**Background**

Families and youth clubs want to play table football where a full-size table won't fit. They need a small foosball table, worked by hand, that stands on a dining table or on the floor and is put away after the game. Two to four people play, from both long sides.

**Goals**

- The pitch measures at least 780 by 450 mm.
- It is played with the 35 mm solid plastic ball, 24 g, that is sold as a spare.
- A figure can strike a ball at rest anywhere on the pitch.
- Figures turn full circle without touching anything, at every point of their stroke.
- A rod slides under a push of 5 N or less, and stops without its handle or far end hitting the table.
- A ball in the goal is caught, and can be picked out from outside.
- Each side can show a score from 0 to 10.

**Constraints**

- Volume: 30,000 tables a year.
- Length: 1,150 mm at most, over everything.
- Height: 280 mm at most, with the figures in any position.
- Width: 1,300 mm at most, with the handles on both sides pulled right out.
- Mass: 8.5 kg at most, so that one person can carry it.
- Loads to survive:
  - a twist of 3 N m on a handle while a figure is jammed
  - a pull of 70 N on either end of a rod
  - 80 N down on a handle that is pulled right out
  - 100 N down on whatever catches the ball
  - 100 N from a child leaning anywhere on the pitch
- Use: indoors and dry. The table must not skate on a polished top or mark it.

## Design

**How many rods, and how long a leg**

The rods set everything else, so I start with them. A foot must clear the field and the feet of the next row, yet still reach a 35 mm ball between the rows. With a reach of 69 mm from the rod's axis and 5 mm of clearance, it touches a ball up to 65 mm away along the pitch. Two rows would cover 131 mm, but their feet need more than 138 mm to pass each other: with 6 mm between feet, a dead strip 13 mm wide is left. So I make the legs shorter. With a reach of 61 mm and 3 mm of clearance, the axis lies 64 mm above the field, and the foot touches a ball up to √(78.5² − 46.5²) = 63 mm away. Two rows cover 126 mm. I set the rods 125 mm apart, which leaves 3 mm between feet and no dead strip.

Keeping the 5 mm would cost two more rods. At 60 mm of reach and 122 mm between rods, the rows just meet. Six such rods on the shortest pitch allowed, 780 mm, leave 85 mm behind each keeper. A ball resting against the end wall is then 67 mm from the rod, and the foot reaches it only up to 61. Eight such rods cover the whole length and make a table of about 1,136 mm, inside the limit. But two more sets of rod, figures and handle add about 0.8 kg, and the longer boards 0.7 kg, which takes the table to 9.3 kg. I keep six rods and the 3 mm. The pitch is 5 × 125 + 2 × 78.5 = 782 mm long.

Across the pitch, neighbouring figures must overlap in their travel. The inside width is 530 mm. Bearings, washers, bumpers and one figure's width take 61 mm of it, which leaves 469 for the stroke and the gaps between figures. The stroke must at least equal one gap, so three figures can stand up to 156 mm apart. I use 155, and the stroke is 469 − 310 = 159 mm. Two figures would need strokes of 234 mm for the same cover.

**Rods that take a leaning hand**

The worst load is 80 N on the tip of a handle pulled right out, 300 mm beyond the bearing: 24 N m. The weakest section is the screw hole of the outer figure, just inside the wall, when the figures lie flat. A 12.7 mm steel tube with a 1.2 mm wall has a section modulus of 78 mm³ there, so 22.4 N m gives about 290 MPa. S355 yields at 355. A 0.8 mm wall would reach about 390 and bend. Solid bar would add 3.5 kg over six rods. The tube is cut to 880 mm, drilled in a jig with all holes in one plane, and chromed.

Steel shouldn't run on raw plywood, so each wall hole takes a moulded acetal bush with a 13.15 mm bore, 0.45 over the rod. The bush is pressed in from inside on six crush ribs and keyed against turning. A dished ring snaps on outside and clamps the board. The bore flares at the mouth, so that it finds the rod when the second wall goes on.

An 11 mm rubber bumper outside each outer figure ends the stroke. A 1 mm polypropylene washer faces it, so that a spinning rod slips on the bush instead of dragging rubber round. At the end of the stroke the handle and the far cap are both still 34 mm from the bearing. A finger needs 25, and a hard slam squeezes the bumper. A rod 20 mm shorter would leave only 14 mm at the cap, where a finger could be caught.

**Figures and handles**

A figure made from two hollow halves would be lighter, but it has a seam that every kick works on. I make it solid. Solid ABS up to 20 mm thick would sink if it were moulded in one shot, so an ABS core is moulded first and a coloured ABS skin over it. One 3.5 mm screw goes through chest and rod into the back. With one figure jammed, 3 N m puts 3,000 / 15.9 = 189 N on each side of it, or 21 MPa on the 2.6 mm of chest under the screw head. ABS yields near 40.

The handle is ribbed polypropylene, knocked on over crush ribs and cross-pinned. The same twist puts about 177 N on each side of its neck, some 15 MPa on the pin hole, against about 30 at yield. An HDPE cap closes the rod's far end, with two studs that snap into a cross hole.

**A box that closes round its rods**

The walls, ends and runners are poplar plywood, cut on a CNC router. The walls and ends are faced with film, and the runners are painted. MDF would be cheaper and stay flatter, but it is 0.3 kg a litre heavier, and the table would weigh 9.8 kg. Routing suits this volume, and all six rod holes of a wall come from one zero. A moulded shell would be lighter, but it needs a mould and a press for a piece over 800 mm long. The walls and ends are 15 mm thick. Boards of 12 mm would save about 0.5 kg, but the 12 mm pilot holes for the brace fittings would break through the wall. PVC bands cover the boards' top edges and the walls' ends.

The field is 4 mm MDF, held 5.5 mm deep in grooves all round, except across the goals. Sag grows with the square of the short span. Two cross braces part the field into bays of about 250 mm. With no brace the short span is 530 mm, and the sag about 4.4 times as great. With one brace the span is 383 mm, and the sag about twice as great. The braces also tie the walls together against the rods' blows, through a cam fitting at each end. A dry dowel beside it locates the brace.

Two 15 mm runners cross under the walls, which are screwed to them from below. They carry the rubber pads 80 mm further out than legs inside the walls would, so that a hand on a handle doesn't tip the table. With 80 N on a corner handle, one end of a runner carries about 116 N, the table's weight included. That bends it with 7.1 N m, or 4 MPa at the screw holes, where poplar plywood takes some 30. The rods lie 128 mm above the table top, which leaves room for a fist.

**Where the ball goes after a goal**

The window is 174 mm wide. Its sill lies 7 mm below the field's surface, so the ball drops away. A polypropylene net turns it down into an ABS tray. The tray runs 84 mm past the net on one side, and its floor slopes that way, so the ball rolls to where fingers can reach it. Above the goal, a red acetal slider grips an ABS rail with eleven marks. The rail's two screws also hold the net's top flange.

Bearings, figures, handles, caps, trays, nets, rails and sliders are injection moulded, which suits 60,000 to 540,000 a year. Pads and thrust washers are die cut, and bumpers are cut from rubber tube. Balls, screws, cams and their bolts, dowels and spring pins are bought.

**Order of assembly**

The panels are banded, and the walls get their bearings and cam bolts. Figures, bumpers and washers go on the rods. Braces, field and end panels are set against one wall, and the ends are screwed on. The rods are passed into that wall, the second wall slides over them and is screwed on, and the cams are turned tight. The runners, with their pads on, are screwed under the walls. Trays, nets and score rails follow. Handles and caps go on last, because they would not pass the bearings, and the handles are then pinned.

**Check against the brief**

- Pitch: met, 782 by 530 mm.
- Ball in reach everywhere: missed in the goal mouth. Elsewhere touch is met by calculation, strike to be tested. Two rows cover 126 mm and stand 125 apart. A ball against the end wall is 61 mm from the keeper's rod, where the foot reaches 63. In the goal mouth no wall stops the ball, and it can rest up to 84 mm from the rod, where the field ends. The field's last 21 mm there must slope down by 1 mm, so that such a ball rolls into the goal. The model doesn't have this slope yet. The outermost foot stops 20 mm from the side wall, but a ball lying there has its centre at 17.5, so the foot meets it only 2.5 mm off centre. Midway between rows, the foot's sweep overlaps the ball by only 0.6 mm, so a trial must show that such a ball is struck, not grazed.
- Full turn: met by calculation, with 3 mm to the field and 3 mm to the next row. A trial must show that 3 mm is enough in both places. The keeper's foot passes the score slider by 16 mm.
- Sliding force: to be tested. A rod set weighs about 4 N, so I expect about 1 N.
- Stops: met, 34 mm at the handle and 34 mm at the cap.
- Catching the ball: to be tested with hard, angled shots.
- Score: met. The slider travels 108 mm, for ten steps of 10.
- Length: met, 934 mm.
- Height: met, 192 mm at the walls' corners. A foot straight up reaches 17 + 111 + 61 = 189 mm.
- Width with handles out: met, 1,143 mm.
- Mass: met by calculation, 7.8 kg. There are 6.5 litres of poplar plywood (2.9 kg), 2.4 litres of MDF (1.8 kg), rods of 1.8 kg, and about 1.3 kg of the rest. The plywood costs more and warps more easily than MDF, so its flatness must be tested, and the tray's screws in it.
- Twist of 3 N m: met by calculation.
- Pull of 70 N: met by calculation at the handle, with 3 MPa on the pin hole against about 30 at yield; to be tested at the cap, whose studs should hold about 130 N.
- 80 N on a handle: met by calculation. The rod holds, and the table stands, with 18 N m against about 26 from its own weight. With feet inside the walls it would be 24 N m against about 20, and the table would tip.
- 100 N on the tray: to be tested. At one end of the rim it pulls the nearer screw with nearly 400 N.
- 100 N on the pitch: to be tested. I estimate 5 mm of sag.
- Skating and marks: to be tested on polished wood.

One more weak spot is the goal, which is 46 mm high above the field, or 1.3 balls. A ball that hops more than 11 mm hits the lintel. The rail screws need 16 of the 22 mm above the window, so the goal can grow by only a few millimetres without a taller end panel.

The table can't be released before the field slopes at the goals and the trials and tests above are passed. The 3 mm clearances come first: if they prove too small, the rows must be laid out again.

design.py (build123d, millimetres) builds the pieces and their assembly, and ends with product, the parts list, where each made piece names the folder of its shop programs. Its other words: bodies: what moves as one, the first standing still; joins: how the copies of a body hold; joints: a tree, each at 0 in the pose drawn; holds_by: the pair that keeps a setting, or hand, or load; flexible: thin and springy; stops: copies that meet at the end of a range; order: each copy with the way it comes from, and how far; show: about six seconds of the product at work; carries: the load of its use; yearly: how many are made in a year; spec: the ratings, loads, sizes and flows of such a product; turn: leaves its place by turning.

FILE: design.py
import math

from build123d import *


CORNER_SCREW, RAIL_SCREW, FIGURE_SCREW, TRAY_SCREW = (4, 40), (3, 20), (3.5, 19), (3.5, 16)

# Cabinet
LENGTH, WIDTH = 812, 560  # over the boards
BOARD = 15
BAND, BAND_BEND = 1, 2  # edge band, and its radius at the corners
PAD_T = 2
BASE_Z = PAD_T + BOARD  # underside of the walls, which stand on the runners
INNER_L, INNER_W = LENGTH - 2 * BOARD, WIDTH - 2 * BOARD
SIDE_H, CLIP_L, CLIP_H = 174, 29, 25
HOLLOW_ANGLE, HOLLOW_R = 6, 2500
END_H = 115
GOAL_W, GOAL_H, GOAL_R, SILL = 174, 53, 6, 40
FIELD_TOP = 47
FIELD_T = 4
FIELD_UP = FIELD_TOP - FIELD_T
GROOVE_W, GROOVE_DEEP, FIELD_PLAY = FIELD_T + 0.5, 6, 0.5
CORNER_X, CORNER_UP = (LENGTH - BOARD) / 2, (21, 94)
CORNER_SINK = 2 * CORNER_SCREW[0]
CORNER_HOLE, CORNER_PILOT, CORNER_PILOT_DEEP = 4.5, 2.8, 28
BRACE_X = 130  # two braces part the field in thirds
BRACE_XS = (-BRACE_X, BRACE_X)
CAM_UP, DOWEL_UP = 30, 12  # a cam draws each end of a brace tight, and a dry dowel locates it
CAM_FROM_END, CAM_SEAT, CAM_DEEP, CAM_BORE, CAM_PILOT, PILOTS_DEEP, DOWEL_IN_SIDE = 34, 15.2, 12, 8, 5, 12, 11
CAM_XS = (CAM_FROM_END - INNER_W / 2, INNER_W / 2 - CAM_FROM_END)

# Runners: two boards across the table, under the walls, that carry the pads outside them
RUNNER_X, RUNNER_W, RUNNER_L, RUNNER_R = 330, 60, 700, 10
RUNNER_SCREW_XS, RUNNER_SCREW_Y = (-15, 15), (WIDTH - BOARD) / 2  # up into the walls' lower edges
PAD_L, PAD_W, PAD_Y = 50, 24, 334
PAD_R = 2

# Rods
ROD_D = 12.7  # 1/2 in tube
ROD_WALL, ROD_L = 1.2, 880
ROD_CHAMFER = 0.5
ROD_CAP_END = 412  # from the middle figure
PRESS_BORE = ROD_D - 0.1  # of handle, cap and thrust washer
ROD_PITCH, ROD_UP = 125, 111
ROD_XS = [(i - 2.5) * ROD_PITCH for i in range(6)]
FIGURE_PITCH = 155
FIGURE_YS = (-FIGURE_PITCH, 0, FIGURE_PITCH)
BUMPER_D, BUMPER_L = 24, 11
BUMPER_BORE = ROD_D - 0.5
WASHER_BORE, WASHER_T = PRESS_BORE, 1  # faces the bumper, and slips on the bush
CAP_D, CAP_L = 18, 17
CAP_END, LOCK_D, LOCK_FROM_END, STUD_H = 2.5, 5, 7, 0.7  # two studs in the cap spring into a cross hole
VENT_T = 1.1  # a slot over each stud lets the mould form it, and the air out
CAP_DEEP, STUD_D = CAP_L - CAP_END, LOCK_D - 0.2

# Bearings: a keyed bush, pressed in from inside and locked by a dished ring outside
FLANGE_D, FLANGE_T = 32, 2.5
HUB_D, HUB_WALL, HUB_H = 25, 2, 6  # two rims that take the washer
BARB_D, BARB_L = 18, 2
NECK_START = BOARD - 1.5  # where the bush narrows to its stub
SEAT_D, KEY_D, KEY_L = 19, 4, 9
BUSH_D, OVER_RIBS, BUSH_BORE, FUNNEL = SEAT_D - 0.1, SEAT_D + 0.1, ROD_D + 0.45, 1.3
STUB_D, RING_BORE, SLIT_W, SLIT_L = 17, 17.1, 1.5, 10
DISH_D, DISH_DEEP, RING_DRAW = 28, 0.9, 0.3  # the ring stands on its rim, and the barbs spring its middle in: it clamps the board
BUSH_CATCH = BOARD + FLANGE_T - RING_DRAW
BUSH_WAIST = (BUSH_CATCH + BARB_L - HUB_H) / 2

# Figure: heights from the rod's axis
SHOULDER_W = 25
SHOULDER = [(0, 13.5), (4, 13), (11, 3), (10, -4), (5, -9), (0, -9.5)]  # half of its side view
TRUNK = [(14.5, 9, 11), (9, 19, 21), (0, 23.5, 24), (-8, 20.5, 21.5), (-19, 15.5, 20.5)]  # height, depth, width
HEAD = [(0, 12), (4.8, 12), (4.5, 16), (7.2, 19), (8.4, 25.5), (9.2, 27.5), (8.2, 31.5), (4.5, 34), (0, 34.5)]  # radius, height
NOSE_AT, NOSE_R = (7.4, 0, 23.5), 1.8
SHIN = [(0, -17), (6.4, -17), (5.2, -35), (5.7, -36.5), (5.1, -38), (4.3, -51), (0, -51)]
SHIN_OFFSET, SHIN_SPLAY = 3.8, 1.5
FOOT_W, REACH = 21, 61
FOOT = [(0, -47.5), (5.5, -48.5), (5, -54), (2.5, -REACH + 0.1), (0, -REACH)]
POCKET = [(0, 11.5), (3, 11.5), (5, 8), (0, 8)]  # in each shoulder, over the rod
POCKET_DEEP = 4
SCREW_RECESS = 7
FIGURE_BORE = ROD_D + 0.15
SCREW_SEAT, SCREW_HOLE, SCREW_PILOT, ROD_PILOT = 9, 3.5, 2.8, 2.9
PILOT_DEEP = FIGURE_SCREW[1] + 0.5
# The figure is solid and seamless. It is moulded in two shots, a core and then the skin, since one shot so thick would sink
CORE = [(31, 3, 5), (28, 6, 13), (21, 6, 10), (16, 4, 4.5), (12, 5, 9), (5, 6, 13), (-10, 6, 13),
        (-28, 5, 12), (-45, 3, 8), (-50.5, 3, 8), (-52, 4, 16), (-57, 2.5, 16)]
SLEEVE_D, SLEEVE_L, SLEEVE_WINDOW = 16.5, 14, 7  # the core's seat on the mould's pins

# Handle
HANDLE_Y, HANDLE_L = 398, 94  # its guard from the middle figure
GUARD_D, GUARD_T, NECK_D, NECK_L = 33, 3.5, 20, 21
GRIP = [(13.3, 23.5), (15.5, 58), (14, 89)]  # radius, place
TIP_D = 19
FLUTES, FLUTE_PITCH, FLUTE_W = 7, 4.8, 2.2
NOTCHES, NOTCH_FIRST, NOTCH_PITCH, NOTCH_R, NOTCH_W = 4, 36, 13, 12.5, 2
HANDLE_CORE_D, HANDLE_WEB, HANDLE_DEEP = 18, 2.5, ROD_L - ROD_CAP_END - HANDLE_Y
HANDLE_HOLLOW_D, HANDLE_END = 10, 3
RIBS, RIB_D = 6, 3  # crush ribs, in the handle's bore and round the bush
PIN_D, PIN_L, PIN_WALL, PIN_AT = 4, 20, 0.5, 13  # a spring pin through the neck and the rod
ROD_HOLES = [*((y, ROD_PILOT) for y in FIGURE_YS), (-HANDLE_Y - PIN_AT, PIN_D), (ROD_CAP_END - LOCK_FROM_END, LOCK_D)]

# Tray: x from the end panel's face, y from the middle of the goal
TRAY_OUT, TRAY_H, TRAY_FROM, TRAY_TO = 61, 31, -195, 105
TRAY_WALL, TRAY_DRAFT = 2.5, 0.75
TRAY_BACK_H = 20
TRAY_FLOOR, TRAY_FALL = 9, 1.5  # the floor runs down to the open end
CHEEK, CHEEK_T = [(0, 0), (0, 88), (-24, 88), (-54, TRAY_H), (-54, 0)], 3.5  # closes the tray's short end, under the net
EAR_L, EAR_T, EAR_R, EAR_UP = 20, 5, 12, 15
EAR_HOLE, EAR_PILOT, EAR_PILOT_DEEP = 4, 2.5, 12
EAR_YS = (TRAY_FROM - EAR_L / 2, TRAY_TO + EAR_L / 2)

# Net: x and z from the end panel's outer top edge
NET_T, NET_HALF, NET_NOTCH, NET_TILT = 1.5, 111, 9.5, 45
NET_FOOT = TRAY_WALL + 0.5 - TRAY_OUT
NET_PATH = [(BOARD, NET_T), (-7, NET_T), (-35, -32), (NET_FOOT, -81), (NET_FOOT, -100)]  # its foot hangs deep inside the tray's rim
NET_BENDS = (15, 150, 10)
MESH_COLUMNS, MESH_ROWS, MESH_W, MESH_H, STRAND, MESH_START = 14, 4, 12.6, 21, 3.2, 11.5
NET_HOLE, NET_LEAD = 4, 1

# Scorer
RAIL_L, RAIL_W, RAIL_H, RAIL_R = 146, 15, 11, 6
RAIL_SPAN, RAIL_GAP, RAIL_WALL, CHANNEL_DEEP = 118, 2.2, 2, 1.5
RAIL_SCREW_YS, RAIL_RECESS = (-65, 65), 8.5
RAIL_SEAT, RAIL_HOLE, RAIL_PILOT, RAIL_PILOT_DEEP = 3.5, 3.4, 2, 16
MARKS, MARK_PITCH, MARK_W, MARK_L, MARK_DEEP = 11, 10, 1.2, 6, 0.4
SLIDER_L, SLIDER_T, SLIDER_H, KNOB_W = 10, 1.5, 14.5, 3.5
SLIDER_PLAY, SLIDER_PINCH, SLIDER_BARB = 0.3, 0.4, 1.3

# Ball
BALL_D = 35

# Cabinet cam 15 for 15 mm board, and its bolt
CAM_D, CAM_H, CAM_ROOF, CAM_SLOT = 15, 11.5, 3, 7.5
CAM_TRACK, CAM_OFF, CAM_ARC, CAM_LOCKED = 5.4, 1.1, 230, 170  # the track that pulls the head in, and the turn that locks it
CAM_BOLT_OUT, CAM_BOLT_HEAD, CAM_BOLT_HEAD_H, CAM_BOLT_NECK = 32.4, 6.8, 2.5, 4
CAM_BOLT_SHANK, CAM_BOLT_COLLAR, CAM_BOLT_THREAD, CAM_BOLT_IN = 6, 7.5, 6.2, 11

# Beech dowel 6 x 30
WOOD_DOWEL_D = 6  # diameter, and the drill's
WOOD_DOWEL_L = 30  # length
WOOD_DOWEL_FLUTES = 12  # flutes round the dowel
WOOD_DOWEL_FLUTE_R = 0.4  # radius of a flute, which is also its depth
WOOD_DOWEL_CHAMFER = 1  # chamfer at both ends

DRAFT = 0.5
TAPER = math.tan(math.radians(DRAFT))
ON_FLOOR = (Align.CENTER, Align.CENTER, Align.MIN)
HANGING = (Align.CENTER, Align.CENTER, Align.MAX)

ROD_POSES = [(77, 2), (-14, 2), (77, 9), (-32, 14), (41, -2), (-27, 9)]
SCORES = (20, 40)


def mirrored(half):
    return [*half, *((-x, y) for x, y in reversed(half) if x)]


def turned(profile):
    """A round body about z from (radius, height) points."""
    with BuildPart() as body:
        with BuildSketch(Plane.XZ):
            Polygon(*profile, align=None)
        revolve(axis=Axis.Z)
    return body.part


def side_corners():
    """Half of the side panel's outline, from its lower corner to the middle of the top edge."""
    peak = LENGTH / 2 - CLIP_L
    return [(LENGTH / 2, 0), (LENGTH / 2, SIDE_H - CLIP_H), (peak, SIDE_H), (0, SIDE_H - peak * math.tan(math.radians(HOLLOW_ANGLE)))]


def side_outline():
    with BuildSketch() as outline:
        Polygon(*mirrored(side_corners()), align=None)
        fillet([v for v in vertices() if v.Y > 1 and abs(v.X) > 1], BAND_BEND)
        fillet([v for v in vertices() if abs(v.X) < 1], HOLLOW_R)
    return outline.sketch


def make_side_panel():
    with BuildPart() as side:
        extrude(side_outline(), BOARD)
        with Locations((0, FIELD_UP + GROOVE_W / 2, BOARD)):
            Box(LENGTH, GROOVE_W, GROOVE_DEEP, align=HANGING, mode=Mode.SUBTRACT)
        with Locations([(x, ROD_UP, BOARD) for x in ROD_XS]):
            Hole(SEAT_D / 2)
            with Locations((0, -SEAT_D / 2)):  # notch for the bush's key
                Hole(KEY_D / 2)
        with Locations([Location((s * RUNNER_X + x, 0, BOARD / 2), (-90, 0, 0)) for s in (-1, 1) for x in RUNNER_SCREW_XS]):
            Cylinder(CORNER_PILOT / 2, CORNER_PILOT_DEEP, align=ON_FLOOR, mode=Mode.SUBTRACT)
        for y, d in ((CAM_UP, CAM_PILOT), (DOWEL_UP, WOOD_DOWEL_D)):
            with Locations([(x, y, BOARD) for x in BRACE_XS]):
                Hole(d / 2, PILOTS_DEEP)
        with Locations([Location((s * CORNER_X, y, 0), (180, 0, 0)) for s in (-1, 1) for y in CORNER_UP]):
            CounterSinkHole(CORNER_HOLE / 2, CORNER_SINK / 2, counter_sink_angle=90)
    return side.part


def make_side_band():
    with BuildPart() as band:
        with BuildSketch():
            offset(side_outline(), BAND)
            add(side_outline(), mode=Mode.SUBTRACT)
            split(bisect_by=Plane.ZX)
        extrude(amount=BOARD)
    return band.part


def end_pilots():
    """Place, way, diameter and depth of the end panel's screw holes."""
    corners = [((s * INNER_W / 2, y, BOARD / 2), (-s, 0, 0), CORNER_PILOT, CORNER_PILOT_DEEP) for s in (-1, 1) for y in CORNER_UP]
    rail = [((x, END_H, BOARD / 2), (0, -1, 0), RAIL_PILOT, RAIL_PILOT_DEEP) for x in RAIL_SCREW_YS]
    tray = [((x, EAR_UP, 0), (0, 0, 1), EAR_PILOT, EAR_PILOT_DEEP) for x in EAR_YS]
    return corners + rail + tray


def end_outline():
    with BuildSketch() as outline:
        Rectangle(INNER_W, END_H, align=(Align.CENTER, Align.MIN))
        with Locations((0, SILL + GOAL_H / 2)):
            RectangleRounded(GOAL_W, GOAL_H, GOAL_R, mode=Mode.SUBTRACT)
    return outline.sketch


def make_end_panel():
    with BuildPart() as end:
        extrude(end_outline(), BOARD)
        with Locations((0, FIELD_UP + GROOVE_W / 2, BOARD)):
            Box(INNER_W, GROOVE_W, GROOVE_DEEP, align=HANGING, mode=Mode.SUBTRACT)
        for at, way, d, deep in end_pilots():
            with Locations(Plane(at, z_dir=way)):
                Cylinder(d / 2, deep, align=ON_FLOOR, mode=Mode.SUBTRACT)
    return end.part


def make_end_band():
    with BuildPart() as band:
        Box(BOARD, INNER_W, BAND, align=ON_FLOOR)
        with Locations([(0, y) for y in RAIL_SCREW_YS]):
            Hole(RAIL_HOLE / 2)
    return band.part


def make_playfield():
    lap = 2 * (GROOVE_DEEP - FIELD_PLAY)
    with BuildPart() as field:
        Box(INNER_L + lap, INNER_W + lap, FIELD_T, align=ON_FLOOR)
    return field.part


def brace_bores():
    """Place, way, diameter and depth of the holes for cam bolt and dowel in each end."""
    return [((s * INNER_W / 2, y, BOARD / 2), (-s, 0, 0), d, deep) for s in (-1, 1)
            for y, d, deep in ((CAM_UP, CAM_BORE, CAM_FROM_END), (DOWEL_UP, WOOD_DOWEL_D, WOOD_DOWEL_L - DOWEL_IN_SIDE + 1))]


def make_brace():
    """Carries the field and ties the sides together against the rods' blows"""
    with BuildPart() as brace:
        Box(INNER_W, FIELD_UP, BOARD, align=(Align.CENTER, Align.MIN, Align.MIN))
        with Locations([(x, CAM_UP, BOARD) for x in CAM_XS]):
            Hole(CAM_SEAT / 2, CAM_DEEP)
        for at, way, d, deep in brace_bores():
            with Locations(Plane(at, z_dir=way)):
                Cylinder(d / 2, deep, align=ON_FLOOR, mode=Mode.SUBTRACT)
    return brace.part


def make_runner():
    with BuildPart() as runner:
        with BuildSketch():
            RectangleRounded(RUNNER_W, RUNNER_L, RUNNER_R)
        extrude(amount=BOARD)
        with Locations([Location((x, s * RUNNER_SCREW_Y, 0), (180, 0, 0)) for s in (-1, 1) for x in RUNNER_SCREW_XS]):
            CounterSinkHole(CORNER_HOLE / 2, CORNER_SINK / 2, counter_sink_angle=90)
    return runner.part


def make_pad():
    with BuildPart() as pad:
        with BuildSketch():
            RectangleRounded(PAD_L, PAD_W, PAD_R)
        extrude(amount=PAD_T)
    return pad.part


def make_rod():
    with BuildPart() as rod:
        with BuildSketch(Plane.XZ.offset(-ROD_CAP_END)):
            Circle(ROD_D / 2)
            Circle(ROD_D / 2 - ROD_WALL, mode=Mode.SUBTRACT)
        extrude(amount=ROD_L)
        chamfer(edges().filter_by(GeomType.CIRCLE).group_by(SortBy.RADIUS)[-1], ROD_CHAMFER)
        for y, d in ROD_HOLES:
            with Locations(Location((0, y, 0), (0, 90, 0))):
                Hole(d / 2)
    return rod.part


def across(half, width):
    """A rounded block along the rod from half of its side view; its ends have draft toward front and back."""
    with BuildPart() as block:
        with BuildSketch(Plane.XZ):
            Polygon(*mirrored(half), align=None)
            fillet([v for v in vertices() if abs(v.X) > 0.1], 1.5)
        extrude(amount=width, both=True)
        with BuildSketch(Plane.YZ):
            Rectangle(width, 3 * REACH)
        extrude(amount=SHOULDER_W, both=True, taper=2 * DRAFT, mode=Mode.INTERSECT)
    return block.part


def shoulder_pocket():
    with BuildPart() as pocket:
        with BuildSketch(Plane.XZ.offset(SHOULDER_W / 2 - POCKET_DEEP)):
            Polygon(*mirrored(POCKET), align=None)
        extrude(amount=2 * POCKET_DEEP, taper=-2 * DRAFT)
    return pocket.part


def ovals(rows, ruled=False):
    with BuildPart() as body:
        for z, depth, width in rows:
            with BuildSketch(Plane.XY.offset(z)):
                Ellipse(depth / 2, width / 2)
        loft(ruled=ruled)
    return body.part


def figure_bore():
    with BuildPart() as bore:
        Cylinder(FIGURE_BORE / 2, 2 * SHOULDER_W, rotation=(90, 0, 0))
    return bore.part


def core_blank():
    with BuildPart() as core:
        Cylinder(SLEEVE_D / 2, SLEEVE_L, rotation=(90, 0, 0))
        for way in (90, -90):  # the skin flows through this window, and takes the screw
            Cone(SLEEVE_WINDOW / 2, SLEEVE_WINDOW / 2 + 0.3, SLEEVE_D, rotation=(0, way, 0), align=ON_FLOOR, mode=Mode.SUBTRACT)
        add(ovals(CORE, ruled=True))
    return core.part


def make_figure_core():
    with BuildPart() as core:
        add(core_blank())
        add(figure_bore(), mode=Mode.SUBTRACT)
    return core.part


def figure_body():
    with BuildPart() as figure:
        add(ovals(TRUNK))
        with BuildSketch(Plane.XZ):
            Polygon(*HEAD, align=None)
            fillet([v for v in vertices() if v.X > 1 and v.Y > HEAD[0][1] + 1], 3)
        revolve(axis=Axis.Z)
        with Locations(NOSE_AT):
            Sphere(NOSE_R)
        add(across(SHOULDER, SHOULDER_W))
        with Locations([Location((0, s * SHIN_OFFSET, 0), (-s * SHIN_SPLAY, 0, 0)) for s in (-1, 1)]):
            add(turned(SHIN))
        add(across(FOOT, FOOT_W))
        with PolarLocations(0, 2):
            add(shoulder_pocket(), mode=Mode.SUBTRACT)
        add(figure_bore(), mode=Mode.SUBTRACT)
        with Locations(Plane.YZ.offset(SCREW_SEAT)):
            Cylinder(SCREW_RECESS / 2, SCREW_SEAT, align=ON_FLOOR, mode=Mode.SUBTRACT)
            Hole(SCREW_HOLE / 2, SCREW_SEAT)
            Hole(SCREW_PILOT / 2, PILOT_DEEP)
    return figure.part


def make_figure():
    with BuildPart() as skin:
        add(figure_body())
        add(core_blank(), mode=Mode.SUBTRACT)
    return skin.part


def make_flat_ring(d, bore, thick):
    with BuildPart() as ring:
        Cylinder(d / 2, thick, align=ON_FLOOR)
        Hole(bore / 2)
    return ring.part


def make_washer():
    return make_flat_ring(BUMPER_D, WASHER_BORE, WASHER_T)


def make_bumper():
    return make_flat_ring(BUMPER_D, BUMPER_BORE, BUMPER_L)


def handle_socket():
    with BuildPart() as socket:
        top = HANDLE_L - HANDLE_END
        add(turned([(0, 0), (ROD_D / 2 + TAPER * HANDLE_DEEP + 0.1, 0), (ROD_D / 2 + 0.05, HANDLE_DEEP), (HANDLE_HOLLOW_D / 2, HANDLE_DEEP),
                    (HANDLE_HOLLOW_D / 2 - 0.5, top), (0, top)]))
        with PolarLocations((PRESS_BORE + RIB_D) / 2, RIBS, start_angle=180 / RIBS):
            add(turned([(0, 0), (RIB_D / 2, 3), (RIB_D / 2, HANDLE_DEEP), (0, HANDLE_DEEP)]), mode=Mode.SUBTRACT)
    return socket.part

def make_handle():
    with BuildPart() as flutes:
        with BuildSketch(Plane.XY.offset(NECK_L + 0.5)):
            with Locations([Rot(0, 0, a) * Pos(HANDLE_WEB / 2, 0) for a in (0, 180)]), GridLocations(0, FLUTE_PITCH, 1, FLUTES):
                Trapezoid(FLUTE_W + 4 * TAPER * GUARD_D / 2, GUARD_D / 2, 90 - 2 * DRAFT, align=(Align.CENTER, Align.MAX), rotation=90)
            Circle(HANDLE_CORE_D / 2, mode=Mode.SUBTRACT)
        extrude(amount=HANDLE_L)
    with BuildPart() as notches:
        for i in range(NOTCHES):
            z = NOTCH_FIRST + i * NOTCH_PITCH
            add(turned([(NOTCH_R, z - NOTCH_W / 2), (GUARD_D / 2, z - NOTCH_W), (GUARD_D / 2, z + NOTCH_W), (NOTCH_R, z + NOTCH_W / 2)]))
        Box(2 * GUARD_D, 2 * FLUTE_PITCH, 2 * HANDLE_L, mode=Mode.SUBTRACT)
    with BuildPart() as handle:
        with BuildSketch(Plane.XZ):
            with BuildLine():
                Polyline((0, 0), (NECK_D / 2, 0), (GUARD_D / 2, 0.5), (GUARD_D / 2, GUARD_T), (NECK_D / 2 + 1, GUARD_T + 1.5),
                         (NECK_D / 2, GUARD_T + 4), (NECK_D / 2, NECK_L), GRIP[0])
                ThreePointArc(*GRIP)
                Polyline(GRIP[-1], (TIP_D / 2, HANDLE_L - 0.2), (0, HANDLE_L), (0, 0))
            make_face()
        revolve(axis=Axis.Z)
        add([flutes.part, notches.part, handle_socket()], mode=Mode.SUBTRACT)
        with Locations(Location((0, 0, PIN_AT), (0, 90, 0))):
            Hole(PIN_D / 2)
    return handle.part


def cap_vents():
    with BuildPart() as vents:
        with BuildSketch(Plane.XY.offset(CAP_DEEP - LOCK_FROM_END)), PolarLocations(ROD_D / 2 - STUD_H + VENT_T / 2, 2):
            Rectangle(VENT_T, STUD_D)
        extrude(amount=CAP_L, taper=-DRAFT)
    return vents.part

def make_cap():
    mouth, crest = PRESS_BORE / 2 + TAPER * CAP_DEEP, ROD_D / 2 - STUD_H
    with BuildPart() as stud:  # square toward the rod's end, with a ramp toward the mouth
        with BuildSketch(Plane.YZ.offset(crest)):
            Circle(STUD_D / 2)
        extrude(amount=2 * STUD_H)
        split(bisect_by=Plane(Location((crest, 0, 0), (0, 72, 0))))
    with BuildPart() as cap:
        Cone(CAP_D / 2, CAP_D / 2 - 0.5, CAP_L, align=ON_FLOOR)
        fillet(cap.edges().sort_by(Axis.Z)[-1], 2.5)
        add([turned([(0, 0), (mouth + 0.4, 0), (mouth, 1.5), (PRESS_BORE / 2, CAP_DEEP), (0, CAP_DEEP)]), cap_vents()], mode=Mode.SUBTRACT)
        with Locations((0, 0, CAP_DEEP - LOCK_FROM_END)), PolarLocations(0, 2):
            add(stud.part)
    return cap.part


def make_bush():
    tip = BUSH_CATCH + BARB_L
    mouth = BUSH_BORE / 2 + TAPER * (tip - BUSH_WAIST)
    with BuildPart() as bush:
        with BuildSketch(Plane.XZ):
            Polygon((mouth, 1.5 * FUNNEL - HUB_H), (mouth + FUNNEL, -HUB_H), (mouth + HUB_WALL - 0.2, -HUB_H), (mouth + HUB_WALL, -FLANGE_T),
                    (HUB_D / 2 - HUB_WALL, -FLANGE_T), (HUB_D / 2 - HUB_WALL + 0.2, -HUB_H), (HUB_D / 2 - 0.2, -HUB_H), (HUB_D / 2, -FLANGE_T),
                    (FLANGE_D / 2, -FLANGE_T), (FLANGE_D / 2, 0), (BUSH_D / 2, 0), (BUSH_D / 2 - TAPER * BOARD, NECK_START), (STUB_D / 2, BOARD - 0.5),
                    (STUB_D / 2, BUSH_CATCH), (BARB_D / 2, BUSH_CATCH), (BARB_D / 2, BUSH_CATCH + 0.4), (STUB_D / 2 - 0.2, tip),
                    (mouth, tip), (BUSH_BORE / 2, BUSH_WAIST), align=None)
            fillet([v for v in vertices() if abs(v.Y + FLANGE_T) < 0.01], 0.7)
        revolve(axis=Axis.Z)
        with PolarLocations((OVER_RIBS - RIB_D) / 2, RIBS):
            Cylinder(RIB_D / 2, KEY_L, align=ON_FLOOR)
        with Locations((0, SEAT_D / 2)):
            Cone(KEY_D / 2, KEY_D / 2 - 0.1, KEY_L, align=ON_FLOOR)
        with BuildSketch(Plane.XY.offset(tip - SLIT_L)):  # slits that make four catches
            Rectangle(FLANGE_D, SLIT_W)
            Rectangle(SLIT_W, FLANGE_D)
        extrude(amount=SLIT_L, taper=-2 * DRAFT, mode=Mode.SUBTRACT)
    return bush.part


def make_ring():
    with BuildPart() as ring:
        add(turned([(RING_BORE / 2, FLANGE_T), (RING_BORE / 2, DISH_DEEP + 0.6), (RING_BORE / 2 + 0.6, DISH_DEEP), (DISH_D / 2 - DISH_DEEP, DISH_DEEP),
                    (DISH_D / 2, 0), (FLANGE_D / 2, 0), (FLANGE_D / 2, FLANGE_T)]))
        fillet(ring.edges().group_by(Axis.Z)[-1].sort_by(SortBy.RADIUS)[-1], 1)
    return ring.part


def tray_floor():
    """Upper face of the tray's floor."""
    return Plane(Location((-TRAY_OUT / 2, (TRAY_FROM + TRAY_TO) / 2, TRAY_FLOOR), (TRAY_FALL, 0, 0)))


def make_tray():
    middle, long = (TRAY_FROM + TRAY_TO) / 2, TRAY_TO - TRAY_FROM
    with BuildPart() as rooms:
        for z, way, floor, keep in ((TRAY_H, -1, tray_floor(), Keep.TOP), (0, 1, tray_floor().offset(-TRAY_WALL), Keep.BOTTOM)):
            with BuildPart():
                with BuildSketch(Plane.XY.offset(z)), Locations((-TRAY_OUT / 2, middle)):
                    RectangleRounded(TRAY_OUT - 2 * TRAY_WALL, long - 2 * TRAY_WALL, 1.5)
                extrude(amount=way * TRAY_H, taper=TRAY_DRAFT)
                split(bisect_by=floor, keep=keep)
                fillet(faces().sort_by(Axis.Z)[0 if way < 0 else -1].edges(), 1)
    with BuildPart() as ears:
        with BuildSketch(), Locations((0, middle)):
            Rectangle(2 * EAR_T, long + 2 * EAR_L)
        extrude(amount=TRAY_H, taper=DRAFT)
        fillet(edges().filter_by(Axis.X).group_by(Axis.Z)[-1], EAR_R)
        with Locations([Location((0, y, EAR_UP), (0, 90, 0)) for y in EAR_YS]):
            Cylinder(EAR_HOLE / 2, 4 * EAR_T, mode=Mode.SUBTRACT)
    with BuildPart() as cheek:
        with BuildSketch(), Locations((0, TRAY_TO - TRAY_WALL + CHEEK_T / 2)):
            Rectangle(3 * TRAY_OUT, CHEEK_T)
        extrude(amount=END_H, taper=DRAFT)
        with BuildSketch(Plane.XZ):
            Polygon(*CHEEK, align=None)
        extrude(amount=-long, mode=Mode.INTERSECT)
    with BuildPart() as tray:
        with BuildSketch(), Locations((0, middle)):
            RectangleRounded(2 * TRAY_OUT, long, 3)
        extrude(amount=TRAY_H, taper=TRAY_DRAFT)
        add(ears.part)
        split(bisect_by=Plane.YZ, keep=Keep.BOTTOM)
        add(rooms.part, mode=Mode.SUBTRACT)
        with BuildSketch(Plane.XY.offset(TRAY_BACK_H)), Locations((0, middle)):  # the back is low, under the goal's sill
            Rectangle(TRAY_OUT, long - 4 * TRAY_WALL)
        extrude(amount=TRAY_H, taper=-TRAY_DRAFT, mode=Mode.SUBTRACT)
        add(cheek.part)
    return tray.part


def net_section():
    """The net's side view, tilted so that its mesh faces up."""
    with BuildSketch() as section:
        with BuildLine():
            FilletPolyline(*NET_PATH, radius=NET_BENDS)
            offset(amount=NET_T, side=Side.LEFT)
        make_face()
    return Rot(0, NET_TILT, 0) * (Plane.XZ * section.sketch)


def make_net():
    upright = Rot(0, NET_TILT, 0)
    opening = 1 - STRAND * math.hypot(MESH_W, MESH_H) / (MESH_W * MESH_H)
    with BuildSketch() as mesh:
        with Locations((-MESH_START - MESH_ROWS * MESH_H / 2, 0)):
            for rows, columns in ((MESH_ROWS, MESH_COLUMNS + 1), (MESH_ROWS + 1, MESH_COLUMNS)):
                with GridLocations(MESH_H, MESH_W, rows, columns):
                    Polygon(*mirrored([(0, -opening * MESH_W / 2), (opening * MESH_H / 2, 0), (0, opening * MESH_W / 2)]), align=None)
            Rectangle(MESH_ROWS * MESH_H, MESH_COLUMNS * MESH_W, mode=Mode.INTERSECT)
        with Locations([((upright * Pos(BOARD / 2, y, NET_T / 2)).position.X, y) for y in RAIL_SCREW_YS]):
            Circle(NET_HOLE / 2)
        with Locations((-NET_T, NET_HALF - NET_NOTCH)):  # narrower where the tray ends
            Rectangle(2 * NET_HALF, 2 * NET_NOTCH, align=(Align.MAX, Align.MIN))
    with BuildPart() as net:
        extrude(net_section(), NET_HALF, both=True)
        split(bisect_by=Plane.YZ.offset(net.part.bounding_box().min.X + NET_LEAD))  # bevel that leads the foot into the tray
        extrude(mesh.sketch, NET_HALF, both=True, mode=Mode.SUBTRACT)
    return net.part


def make_rail():
    inside, cone_tip = RAIL_W - 2 * RAIL_WALL, RAIL_SEAT - RAIL_SCREW[0]
    with BuildPart() as rail:
        with BuildSketch(Plane.XY.offset(RAIL_GAP)):
            RectangleRounded(RAIL_W, RAIL_L, RAIL_R)
        extrude(amount=RAIL_H - RAIL_GAP, taper=DRAFT)
        chamfer(rail.edges().group_by(Axis.Z)[-1], 0.4)
        with BuildSketch(Plane.XY.offset(RAIL_GAP)):  # feet
            RectangleRounded(RAIL_W, RAIL_L, RAIL_R)
            Rectangle(2 * RAIL_W, RAIL_SPAN, mode=Mode.SUBTRACT)
        extrude(amount=-RAIL_GAP)
        with BuildSketch(Plane.XY.offset(RAIL_H)):
            RectangleRounded(inside, RAIL_SPAN, RAIL_WALL)
        extrude(amount=-CHANNEL_DEEP, taper=10, mode=Mode.SUBTRACT)
        with Locations((0, 0, RAIL_H - CHANNEL_DEEP)), GridLocations(0, MARK_PITCH, 1, MARKS):
            Box(MARK_L, MARK_W, MARK_DEEP, align=HANGING, mode=Mode.SUBTRACT)
        with BuildSketch(Plane.XY.offset(RAIL_GAP)):  # cored from below
            RectangleRounded(inside, RAIL_SPAN - 1, RAIL_WALL)
        extrude(amount=RAIL_H - CHANNEL_DEEP - RAIL_WALL - RAIL_GAP, taper=DRAFT, mode=Mode.SUBTRACT)
        with Locations([(0, y) for y in RAIL_SCREW_YS]):
            add(turned([(0, 0), (RAIL_HOLE / 2, 0), (RAIL_HOLE / 2, cone_tip + RAIL_HOLE / 2), (RAIL_RECESS / 2, cone_tip + RAIL_RECESS / 2),
                        (RAIL_RECESS / 2 + 0.2, RAIL_H), (0, RAIL_H)]), mode=Mode.SUBTRACT)
    return rail.part


def make_slider():
    """A U that passes under the rail; its jaws pinch the flanks and hook over the top."""
    flank, floor, hook = RAIL_W / 2, RAIL_GAP - SLIDER_PLAY, RAIL_H + SLIDER_PLAY
    root, jaw, barb = flank + SLIDER_PLAY, flank - SLIDER_PINCH, flank - SLIDER_BARB
    with BuildPart() as slider:
        with BuildSketch():
            Polygon(*mirrored([(0, floor - SLIDER_T), (root + SLIDER_T, floor - SLIDER_T), (jaw + SLIDER_T, RAIL_H - 2), (jaw + KNOB_W, RAIL_H - 1),
                               (jaw + KNOB_W, SLIDER_H - 1), (jaw + KNOB_W - 1, SLIDER_H), (root, SLIDER_H), (barb, hook + 0.5), (barb, hook),
                               (jaw, hook), (jaw, RAIL_H - 2), (root, floor), (0, floor)]), align=None)
        extrude(amount=SLIDER_L / 2, both=True, taper=DRAFT)
    return slider.part


def make_ball():
    with BuildPart() as ball:
        Sphere(BALL_D / 2)
    return ball.part


def make_wood_screw(d, length):
    with BuildPart() as screw:
        add(turned([(0, 0), (d, 0), (d / 2, -d / 2), (d / 2, 1.2 * d - length), (0.1, -length), (0, -length)]))
        for a in (0, 90):
            Box(d, d / 5, d / 3, rotation=(0, 0, a), align=HANGING, mode=Mode.SUBTRACT)
    return screw.part


def make_tapping_screw(d, length, blunt=False):
    head, high = 0.95 * d, (0.74 if blunt else 0.83) * d
    point, tip = (0.15 * d, 0.38 * d) if blunt else (0.8 * d, d / 10)
    with BuildPart() as screw:
        add(turned([(0, high), (0.65 * head, high), (head, high / 2), (head, 0), (d / 2, 0), (d / 2, point - length), (tip, -length), (0, -length)]))
        with Locations((0, 0, high)):
            for a in (0, 90):
                Box(d, d / 5, high / 2, rotation=(0, 0, a), align=HANGING, mode=Mode.SUBTRACT)
    return screw.part


def make_spring_pin():
    with BuildPart() as pin:
        Cylinder(PIN_D / 2, PIN_L)
        chamfer(edges().filter_by(GeomType.CIRCLE), 0.3)
        Hole(PIN_D / 2 - PIN_WALL)
        Box(PIN_WALL, PIN_D, PIN_L, align=(Align.CENTER, Align.MAX, Align.CENTER), mode=Mode.SUBTRACT)
    return pin.part


def make_cam():
    mouth = CAM_BOLT_HEAD + 0.6
    with BuildPart() as cam:
        Cylinder(CAM_D / 2, CAM_H, align=HANGING)
        with Locations((CAM_OFF, 0, -CAM_ROOF)):
            Cylinder(CAM_TRACK, CAM_H, align=HANGING, mode=Mode.SUBTRACT)
        with BuildSketch(Plane.XZ), Locations((0.45 * CAM_D, -BOARD / 2)):  # slot for the bolt's neck
            Rectangle(CAM_D / 2, CAM_BOLT_NECK + 0.6)
        revolve(axis=Axis.Z, revolution_arc=CAM_ARC, mode=Mode.SUBTRACT)
        with BuildSketch(Plane.YZ), Locations((0, -BOARD / 2)):  # mouth for its head
            Circle(mouth / 2)
            Rectangle(mouth, CAM_H, align=(Align.CENTER, Align.MAX))
        extrude(amount=CAM_D, mode=Mode.SUBTRACT)
        with PolarLocations(0, 2, angular_range=180):
            Box(CAM_SLOT, 1.3, 2.2, align=HANGING, mode=Mode.SUBTRACT)
    return cam.part


def make_cam_bolt():
    under = CAM_BOLT_OUT - CAM_BOLT_HEAD_H
    thread, collar, shank, neck, head = (d / 2 for d in (CAM_BOLT_THREAD, CAM_BOLT_COLLAR, CAM_BOLT_SHANK, CAM_BOLT_NECK, CAM_BOLT_HEAD))
    with BuildPart() as bolt:
        add(turned([(0, -CAM_BOLT_IN), (thread - 1, -CAM_BOLT_IN), (thread, 1.5 - CAM_BOLT_IN), (thread, 0), (collar, 0), (collar, 1.5), (shank, 1.5),
                    (shank, under - 5), (neck, under - 4), (neck, under), (head, under + 0.5), (head, CAM_BOLT_OUT - 0.8), (head - 0.8, CAM_BOLT_OUT),
                    (0, CAM_BOLT_OUT)]))
        with Locations((0, 0, CAM_BOLT_OUT)), PolarLocations(0, 2, angular_range=180):
            Box(4, 1, 1.8, align=HANGING, mode=Mode.SUBTRACT)
    return bolt.part


def make_dowel():
    with BuildPart() as dowel:
        with BuildSketch():
            Circle(WOOD_DOWEL_D / 2)
            for k in range(WOOD_DOWEL_FLUTES):
                a = 2 * math.pi * (k + 0.5) / WOOD_DOWEL_FLUTES
                with Locations((WOOD_DOWEL_D / 2 * math.cos(a), WOOD_DOWEL_D / 2 * math.sin(a))):
                    Circle(WOOD_DOWEL_FLUTE_R, mode=Mode.SUBTRACT)
        extrude(amount=WOOD_DOWEL_L / 2, both=True)
        with BuildPart(mode=Mode.INTERSECT):  # a wider rod whose chamfers trim the ends
            Cylinder(WOOD_DOWEL_D / 2 + 1, WOOD_DOWEL_L)
            chamfer(edges().filter_by(GeomType.CIRCLE), WOOD_DOWEL_CHAMFER + 1)
    return dowel.part


# Places. The table is the same when it is turned end for end.
BOTH = (Rot(0, 0, 0), Rot(0, 0, 180))
WALLS = [turn * Location((0, WIDTH / 2, BASE_Z), (90, 0, 0)) for turn in BOTH]
ENDS = [turn * Pos(-LENGTH / 2, 0, BASE_Z) for turn in BOTH]
END_PANELS = [end * Rot(90, 90, 0) for end in ENDS]
TOPS = [end * Pos(0, 0, END_H + BAND) for end in ENDS]
RAILS = [top * Pos(BOARD / 2, 0, NET_T) for top in TOPS]
RUNNERS = [turn * Pos(-RUNNER_X, 0, PAD_T) for turn in BOTH]
RODS = [Location((x, slide, BASE_Z + ROD_UP), (0, tilt, 0)) * BOTH[i % 2] for i, (x, (slide, tilt)) in enumerate(zip(ROD_XS, ROD_POSES))]
BRACES = [turn * Location((-BRACE_X - BOARD / 2, 0, BASE_Z), (90, 90, 0)) for turn in BOTH]
CAMS = [place * turn * Location((CAM_XS[1], 0, BOARD), (0, 0, -CAM_LOCKED)) for place in (brace * Pos(0, CAM_UP) for brace in BRACES) for turn in BOTH]
BUMPER_Y = FIGURE_PITCH + SHOULDER_W / 2
STROKE = INNER_W / 2 - HUB_H - WASHER_T - BUMPER_L - BUMPER_Y  # each way from the middle
SLIDER_STROKE = (RAIL_SPAN - SLIDER_L) / 2
BALL_Y = (TRAY_FROM - TRAY_TO) / 2 + TRAY_WALL + BALL_D / 2 + 0.55  # rolled down against the tray's end
BALLS = [ENDS[0] * tray_floor().location * Pos(TRAY_OUT / 2 - TRAY_WALL - BALL_D / 2 - 1, BALL_Y + i * BALL_D, BALL_D / 2) for i in range(2)]

if __name__ == "__main__":
    side, side_band, end_panel, end_band = make_side_panel(), make_side_band(), make_end_panel(), make_end_band()
    runner, pad, dowel = make_runner(), make_pad(), make_dowel()
    brace, cam, cam_bolt = make_brace(), make_cam(), make_cam_bolt()
    rod, washer, bumper, handle, cap = make_rod(), make_washer(), make_bumper(), make_handle(), make_cap()
    figure, core, pin, ball = make_figure(), make_figure_core(), make_spring_pin(), make_ball()
    bush, ring, tray, net, rail, slider = make_bush(), make_ring(), make_tray(), make_net(), make_rail(), make_slider()
    corner_screw, rail_screw = make_wood_screw(*CORNER_SCREW), make_wood_screw(*RAIL_SCREW)
    figure_screw, tray_screw = make_tapping_screw(*FIGURE_SCREW, blunt=True), make_tapping_screw(*TRAY_SCREW)
    assembly = Compound(children=[
        *[wall * side for wall in WALLS],  # Side panel
        *[wall * side_band for wall in WALLS],  # Side band
        *[place * end_panel for place in END_PANELS],  # End panel
        *[end * Pos(BOARD / 2, 0, END_H) * end_band for end in ENDS],  # End band
        Location((0, 0, BASE_Z + FIELD_UP)) * make_playfield(),  # Playfield-1
        *[place * brace for place in BRACES],  # Brace
        *[place * cam for place in CAMS],  # Cam
        *[wall * Pos(x, CAM_UP, BOARD) * cam_bolt for wall in WALLS for x in BRACE_XS],  # Cam bolt
        *[wall * Pos(x, DOWEL_UP, BOARD - DOWEL_IN_SIDE + WOOD_DOWEL_L / 2) * dowel for wall in WALLS for x in BRACE_XS],  # Dowel
        *[wall * Location((s * CORNER_X, y, 0), (180, 0, 0)) * corner_screw for wall in WALLS for s in (-1, 1) for y in CORNER_UP],  # Corner screw
        *[place * runner for place in RUNNERS],  # Runner
        *[place * Location((x, s * RUNNER_SCREW_Y, 0), (180, 0, 0)) * corner_screw for place in RUNNERS for s in (-1, 1) for x in RUNNER_SCREW_XS],  # Runner screw
        *[place * Pos(0, s * PAD_Y, -PAD_T) * pad for place in RUNNERS for s in (-1, 1)],  # Pad
        *[wall * Location((x, ROD_UP, BOARD), (180, 0, 0)) * bush for wall in WALLS for x in ROD_XS],  # Bearing bush
        *[wall * Location((x, ROD_UP, 0), (180, 0, 0)) * ring for wall in WALLS for x in ROD_XS],  # Bearing ring
        *[place * rod for place in RODS],  # Rod
        *[place * Pos(0, y) * figure for place in RODS[0::2] for y in FIGURE_YS],  # Red figure
        *[place * Pos(0, y) * figure for place in RODS[1::2] for y in FIGURE_YS],  # Blue figure
        *[place * Pos(0, y) * core for place in RODS for y in FIGURE_YS],  # Figure core
        *[place * Location((SCREW_SEAT, y, 0), (0, 90, 0)) * figure_screw for place in RODS for y in FIGURE_YS],  # Figure screw
        *[place * turn * Location((0, BUMPER_Y + BUMPER_L, 0), (-90, 0, 0)) * washer for place in RODS for turn in BOTH],  # Thrust washer
        *[place * turn * Location((0, BUMPER_Y, 0), (-90, 0, 0)) * bumper for place in RODS for turn in BOTH],  # Bumper
        *[place * Location((0, -HANDLE_Y, 0), (90, 0, 0)) * handle for place in RODS],  # Handle
        *[place * Location((0, -HANDLE_Y - PIN_AT, 0), (0, 90, 90)) * pin for place in RODS],  # Handle pin
        *[place * Location((0, ROD_CAP_END - CAP_DEEP, 0), (-90, 0, 0)) * cap for place in RODS],  # End cap
        *[end * tray for end in ENDS],  # Tray

        *[end * Location((TAPER * EAR_UP - EAR_T, y, EAR_UP), (0, -90, 0)) * tray_screw for end in ENDS for y in EAR_YS],  # Tray screw
        *[top * Rot(0, -NET_TILT, 0) * net for top in TOPS],  # Net
        *[place * rail for place in RAILS],  # Score rail
        *[place * Pos(0, y, RAIL_SEAT) * rail_screw for place in RAILS for y in RAIL_SCREW_YS],  # Rail screw
        *[place * Location((0, y, 0), (90, 0, 0)) * slider for place, y in zip(RAILS, SCORES)],  # Score slider
        *[place * ball for place in BALLS],  # Ball
    ])


def copies(name, first, count=1):
    return [f"{name}-{first + i}" for i in range(count)]


def put(names, way, travel):
    return {"put": names, "from": way, "travel": travel}


def figures(i):
    """Skin and core of each figure on rod i."""
    return list(zip(copies(("Red figure", "Blue figure")[i % 2], 3 * (i // 2) + 1, 3), copies("Figure core", 3 * i + 1, 3)))

def rod_copies(i):
    return [f"Rod-{i + 1}", *sum(figures(i), ()), *copies("Figure screw", 3 * i + 1, 3), *copies("Thrust washer", 2 * i + 1, 2),
            *copies("Bumper", 2 * i + 1, 2), f"Handle-{i + 1}", f"Handle pin-{i + 1}", f"End cap-{i + 1}"]


def wall_group(i):
    out, inward = [0, 1 - 2 * i, 0], [0, 2 * i - 1, 0]
    return {"group": f"wall {i + 1}", "steps": [
        {"put": [f"Side panel-{i + 1}"]}, put([f"Side band-{i + 1}"], UP, SIDE_H + 10),
        put(copies("Bearing bush", 6 * i + 1, 6), inward, 30), put(copies("Bearing ring", 6 * i + 1, 6), out, 20),
        put(copies("Cam bolt", 2 * i + 1, 2), inward, 20)]}


def facing(i):
    """The way that the figures and cross holes of rod i look."""
    return list(RODS[i].x_axis.direction)


def rod_group(i):
    team = 1 - 2 * (i % 2)
    steps = [{"put": [f"Rod-{i + 1}"]}]
    for skin, core in figures(i):
        steps += [{"group": skin, "steps": [{"put": [core]}, put([skin], facing(i), 20)]}, put([f"@{skin}"], [0, team, 0], 600)]
    steps += [put(copies("Figure screw", 3 * i + 1, 3), facing(i), 30)]
    steps += [put([f"{name}-{2 * i + 1 + k}"], [0, team * (1 - 2 * k), 0], ROD_L / 2) for k in (0, 1) for name in ("Bumper", "Thrust washer")]
    return {"group": f"rod {i + 1}", "steps": steps}


UP, DOWN, NEAR, FAR, LEFT, RIGHT = [0, 0, 1], [0, 0, -1], [0, -1, 0], [0, 1, 0], [-1, 0, 0], [1, 0, 0]

product = {
    "name": "Tabletop foosball table",
    "yearly": 30000,
    "pieces": {
        # The boards are bought faced with film, which is darker on the walls' inner faces
        "Side panel": {"folder": "side_panel", "material": "poplar plywood", "finish": "#48679f plastic"},
        "End panel": {"folder": "end_panel", "material": "poplar plywood", "finish": "#48679f plastic"},
        # The bands come off a roll and are glued on by an edge bander
        "Side band": {"folder": "side_band", "material": "PVC", "finish": "#3c3c3c plastic"},
        "End band": {"folder": "end_band", "material": "PVC", "finish": "#3c3c3c plastic"},
        "Playfield": {"folder": "playfield", "material": "MDF", "finish": "#3c7040 plastic"},
        "Brace": {"folder": "brace", "material": "MDF", "finish": "MDF"},
        "Runner": {"folder": "runner", "material": "poplar plywood", "finish": "black paint"},
        "Pad": {"folder": "pad", "material": "rubber EPDM", "finish": "black rubber"},
        "Bearing bush": {"folder": "bush", "material": "acetal (POM)", "finish": "black plastic"},
        "Bearing ring": {"folder": "ring", "material": "acetal (POM)", "finish": "black plastic", "flexible": True},
        "Rod": {"folder": "rod", "material": "structural steel S355", "finish": "chrome"},
        "Red figure": {"folder": "figure", "material": "ABS", "finish": "#c8162c plastic"},
        "Blue figure": {"folder": "figure", "material": "ABS", "finish": "#14308f plastic"},
        "Figure core": {"folder": "figure_core", "material": "ABS", "finish": "white plastic"},
        "Thrust washer": {"folder": "washer", "material": "PP", "finish": "black plastic"},
        "Bumper": {"folder": "bumper", "material": "rubber NR", "finish": "black rubber"},
        "Handle": {"folder": "handle", "material": "PP", "finish": "black plastic"},
        "End cap": {"folder": "cap", "material": "HDPE", "finish": "black plastic"},
        "Tray": {"folder": "tray", "material": "ABS", "finish": "black plastic"},
        "Net": {"folder": "net", "material": "PP", "finish": "white plastic"},
        "Score rail": {"folder": "rail", "material": "ABS", "finish": "black plastic"},
        "Score slider": {"folder": "slider", "material": "acetal (POM)", "finish": "#e8404a plastic", "flexible": True},
        "Ball": {"bought": "table football ball 35 mm, solid ABS", "material": "ABS", "finish": "white plastic", "grams": 23.5},
        # The dark screws are black zinc plated
        "Corner screw": {"bought": "WOOD %gx%g" % CORNER_SCREW, "finish": "blackened steel"},
        "Runner screw": {"bought": "WOOD %gx%g" % CORNER_SCREW, "finish": "blackened steel"},
        "Rail screw": {"bought": "WOOD %gx%g" % RAIL_SCREW, "finish": "blackened steel"},
        "Figure screw": {"bought": "pan head tapping screw ISO 7049 ST%g x %g, form F (flat end), zinc steel" % FIGURE_SCREW, "material": "zinc steel",
                         "finish": "zinc steel", "grams": 1.5,
                         "threads": [{"male": True, "d": FIGURE_SCREW[0], "pitch": -1.3, "from": [0, 0, 0], "to": [0, 0, -FIGURE_SCREW[1]]}]},
        "Tray screw": {"bought": "TAPPING %gx%g" % TRAY_SCREW, "finish": "blackened steel"},
        "Cam": {"bought": "cabinet cam fitting 15 x 11.5, board 15, for bolt 24 or 34, zinc", "material": "zinc", "finish": "zinc", "grams": 7},
        "Cam bolt": {"bought": "cam connector bolt 34, wood thread, 5 mm hole, for 15 mm cam", "material": "zinc steel", "finish": "zinc steel", "grams": 8.7,
                     "threads": [{"male": True, "d": CAM_BOLT_THREAD, "pitch": -2.2, "from": [0, 0, 0], "to": [0, 0, -CAM_BOLT_IN]}]},
        "Handle pin": {"bought": "slotted spring pin ISO 13337 4 x 20, light duty, 8 kN", "material": "spring steel", "finish": "blackened steel",
                       "grams": 0.8, "flexible": True},
        "Dowel": {"bought": "wood dowel 6 x 30, beech, fluted", "material": "beech", "finish": "beech", "grams": 0.56},
    },
    "bodies": {"cabinet": ["Side panel-1"], **{f"rod {i + 1}": rod_copies(i) for i in range(6)},
               **{f"slider {n}": [f"Score slider-{n}"] for n in (1, 2)}},
    "joins": [
        *([f"{part} band-{n}", f"{part} panel-{n}", "glue"] for part in ("Side", "End") for n in (1, 2)),
        *([f"Pad-{n}", f"Runner-{(n + 1) // 2}", "glue"] for n in range(1, 5)),
        *([skin, core, "overmould"] for i in range(6) for skin, core in figures(i)),
        *([f"Bearing bush-{n}", f"Side panel-{(n + 5) // 6}", "press"] for n in range(1, 13)),
        *([f"Bearing bush-{n}", f"Bearing ring-{n}", "snap"] for n in range(1, 13)),
        *([f"{name}-{n}", f"Rod-{(n + 1) // 2}", "press"] for name in ("Bumper", "Thrust washer") for n in range(1, 13)),
        *([f"{name}-{n}", f"Rod-{n}", how] for name, how in (("Handle", "press"), ("Handle pin", "press"), ("End cap", "snap")) for n in range(1, 7)),
        *([f"Ball-{n}", "Tray-1", "rests"] for n in (1, 2)),  # in play a ball rolls free on the field
    ],
    "joints": [
        *({"name": f"rod{i + 1}", "type": "turn-slide", "on": "cabinet", "moves": f"rod {i + 1}", "at": [x, 0, BASE_Z + ROD_UP], "axis": FAR,
           "range": [-STROKE - pose[0], STROKE - pose[0]], "holds_by": "hand"} for i, (x, pose) in enumerate(zip(ROD_XS, ROD_POSES))),
        *({"name": f"score{i + 1}", "type": "slide", "on": "cabinet", "moves": f"slider {i + 1}", "at": list(RAILS[i].position), "axis": (FAR, NEAR)[i],
           "range": [-SLIDER_STROKE - y, SLIDER_STROKE - y], "holds_by": [f"Score slider-{i + 1}", f"Score rail-{i + 1}"]} for i, y in enumerate(SCORES)),
    ],
    "stops": [
        *({"joint": f"rod{i + 1}.slide", "at": way * STROKE - ROD_POSES[i][0],
           "between": [f"Thrust washer-{2 * i + 1 + (i + k) % 2}", f"Bearing bush-{(i + 1, 12 - i)[k]}"]} for i in range(6) for k, way in enumerate((1, -1))),
        *({"joint": f"score{i + 1}", "at": way * SLIDER_STROKE - y, "between": [f"Score slider-{i + 1}", f"Score rail-{i + 1}"]}
          for i, y in enumerate(SCORES) for way in (1, -1)),
    ],
    "order": [
        wall_group(0), {"put": ["@wall 1"]},
        put(copies("Dowel", 1, 2), NEAR, 20), put(copies("Brace", 1, 2), NEAR, 40), put(copies("Dowel", 3, 2), NEAR, 30),
        put(["Playfield-1"], NEAR, 20),
        *(step for n, out in ((1, LEFT), (2, RIGHT)) for step in (
            {"group": f"end {n}", "steps": [{"put": [f"End panel-{n}"]}, put([f"End band-{n}"], UP, 10)]}, put([f"@end {n}"], out, 30))),
        put(copies("Corner screw", 1, 4), FAR, 50),
        *(step for i in range(6) for step in (rod_group(i), put([f"@rod {i + 1}"], NEAR, 260))),
        wall_group(1), put(["@wall 2"], NEAR, 260), put(copies("Corner screw", 5, 4), NEAR, 50),
        *({**put([f"Cam-{n}"], list(cam.z_axis.direction), 20), "turn": {"at": list(cam.position), "axis": list(cam.z_axis.direction), "angle": CAM_LOCKED}}
          for n, cam in enumerate(CAMS, 1)),
        *(step for n in (1, 2) for step in (
            {"group": f"runner {n}", "steps": [{"put": [f"Runner-{n}"]}, put(copies("Pad", 2 * n - 1, 2), DOWN, 10)]},
            put([f"@runner {n}"], DOWN, 30), put(copies("Runner screw", 4 * n - 3, 4), DOWN, 50))),
        *(step for i, out in enumerate((LEFT, RIGHT)) for step in (
            put([f"Tray-{i + 1}"], out, 20), put(copies("Tray screw", 2 * i + 1, 2), out, 20), put([f"Net-{i + 1}"], UP, 100),
            {"group": f"scorer {i + 1}", "steps": [{"put": [f"Score rail-{i + 1}"]}, put([f"Score slider-{i + 1}"], DOWN, 20)]},
            put([f"@scorer {i + 1}"], UP, 20), put(copies("Rail screw", 2 * i + 1, 2), UP, 30))),
        *(put([f"{name}-{n}" for n in team], way, 90) for team, ways in (((1, 3, 5), (NEAR, FAR)), ((2, 4, 6), (FAR, NEAR)))
          for name, way in zip(("Handle", "End cap"), ways)),
        *(put([f"Handle pin-{i + 1}"], facing(i), 25) for i in range(6)),
        *(put([f"Ball-{n}"], UP, 120) for n in (2, 1)),
    ],
    "show": [
        {"move": {"rod1.slide": -130, "rod2.slide": 80, "rod3.slide": -100, "rod4.slide": 90, "rod5.slide": -90, "rod6.slide": 70}, "seconds": 1.2},
        {"move": {"rod3.turn": 45, "rod4.turn": -55, "rod6.turn": -45}, "seconds": 0.6},
        {"move": {"rod3.turn": -70, "rod4.turn": 55, "rod6.turn": 45}, "seconds": 0.4},
        {"move": {"rod1.slide": -60, "rod2.slide": -40, "rod3.turn": 0, "rod4.turn": 0, "rod5.slide": 20, "rod6.slide": -40, "rod6.turn": 0}, "seconds": 1},
        {"move": {"rod5.turn": -360, "rod2.turn": 360}, "seconds": 1},
        {"move": {"score1": -MARK_PITCH, "score2": -MARK_PITCH}, "seconds": 0.8},
        {"move": {f"rod{n}.slide": 0 for n in range(1, 7)}, "seconds": 1},
    ],
    "carries": [{"on": ["Playfield-1"], "newtons": 100}],
    "spec": {"size": [934, None, None],
             "loads": [{"joint": "rod1", "newton_metres": 3}, {"on": "Handle-3", "newtons": 70, "way": NEAR}, {"on": "End cap-1", "newtons": 70, "way": FAR},
                       {"on": "Handle-5", "newtons": 80, "way": DOWN}, {"on": "Tray-2", "newtons": 100, "way": DOWN}]},
}
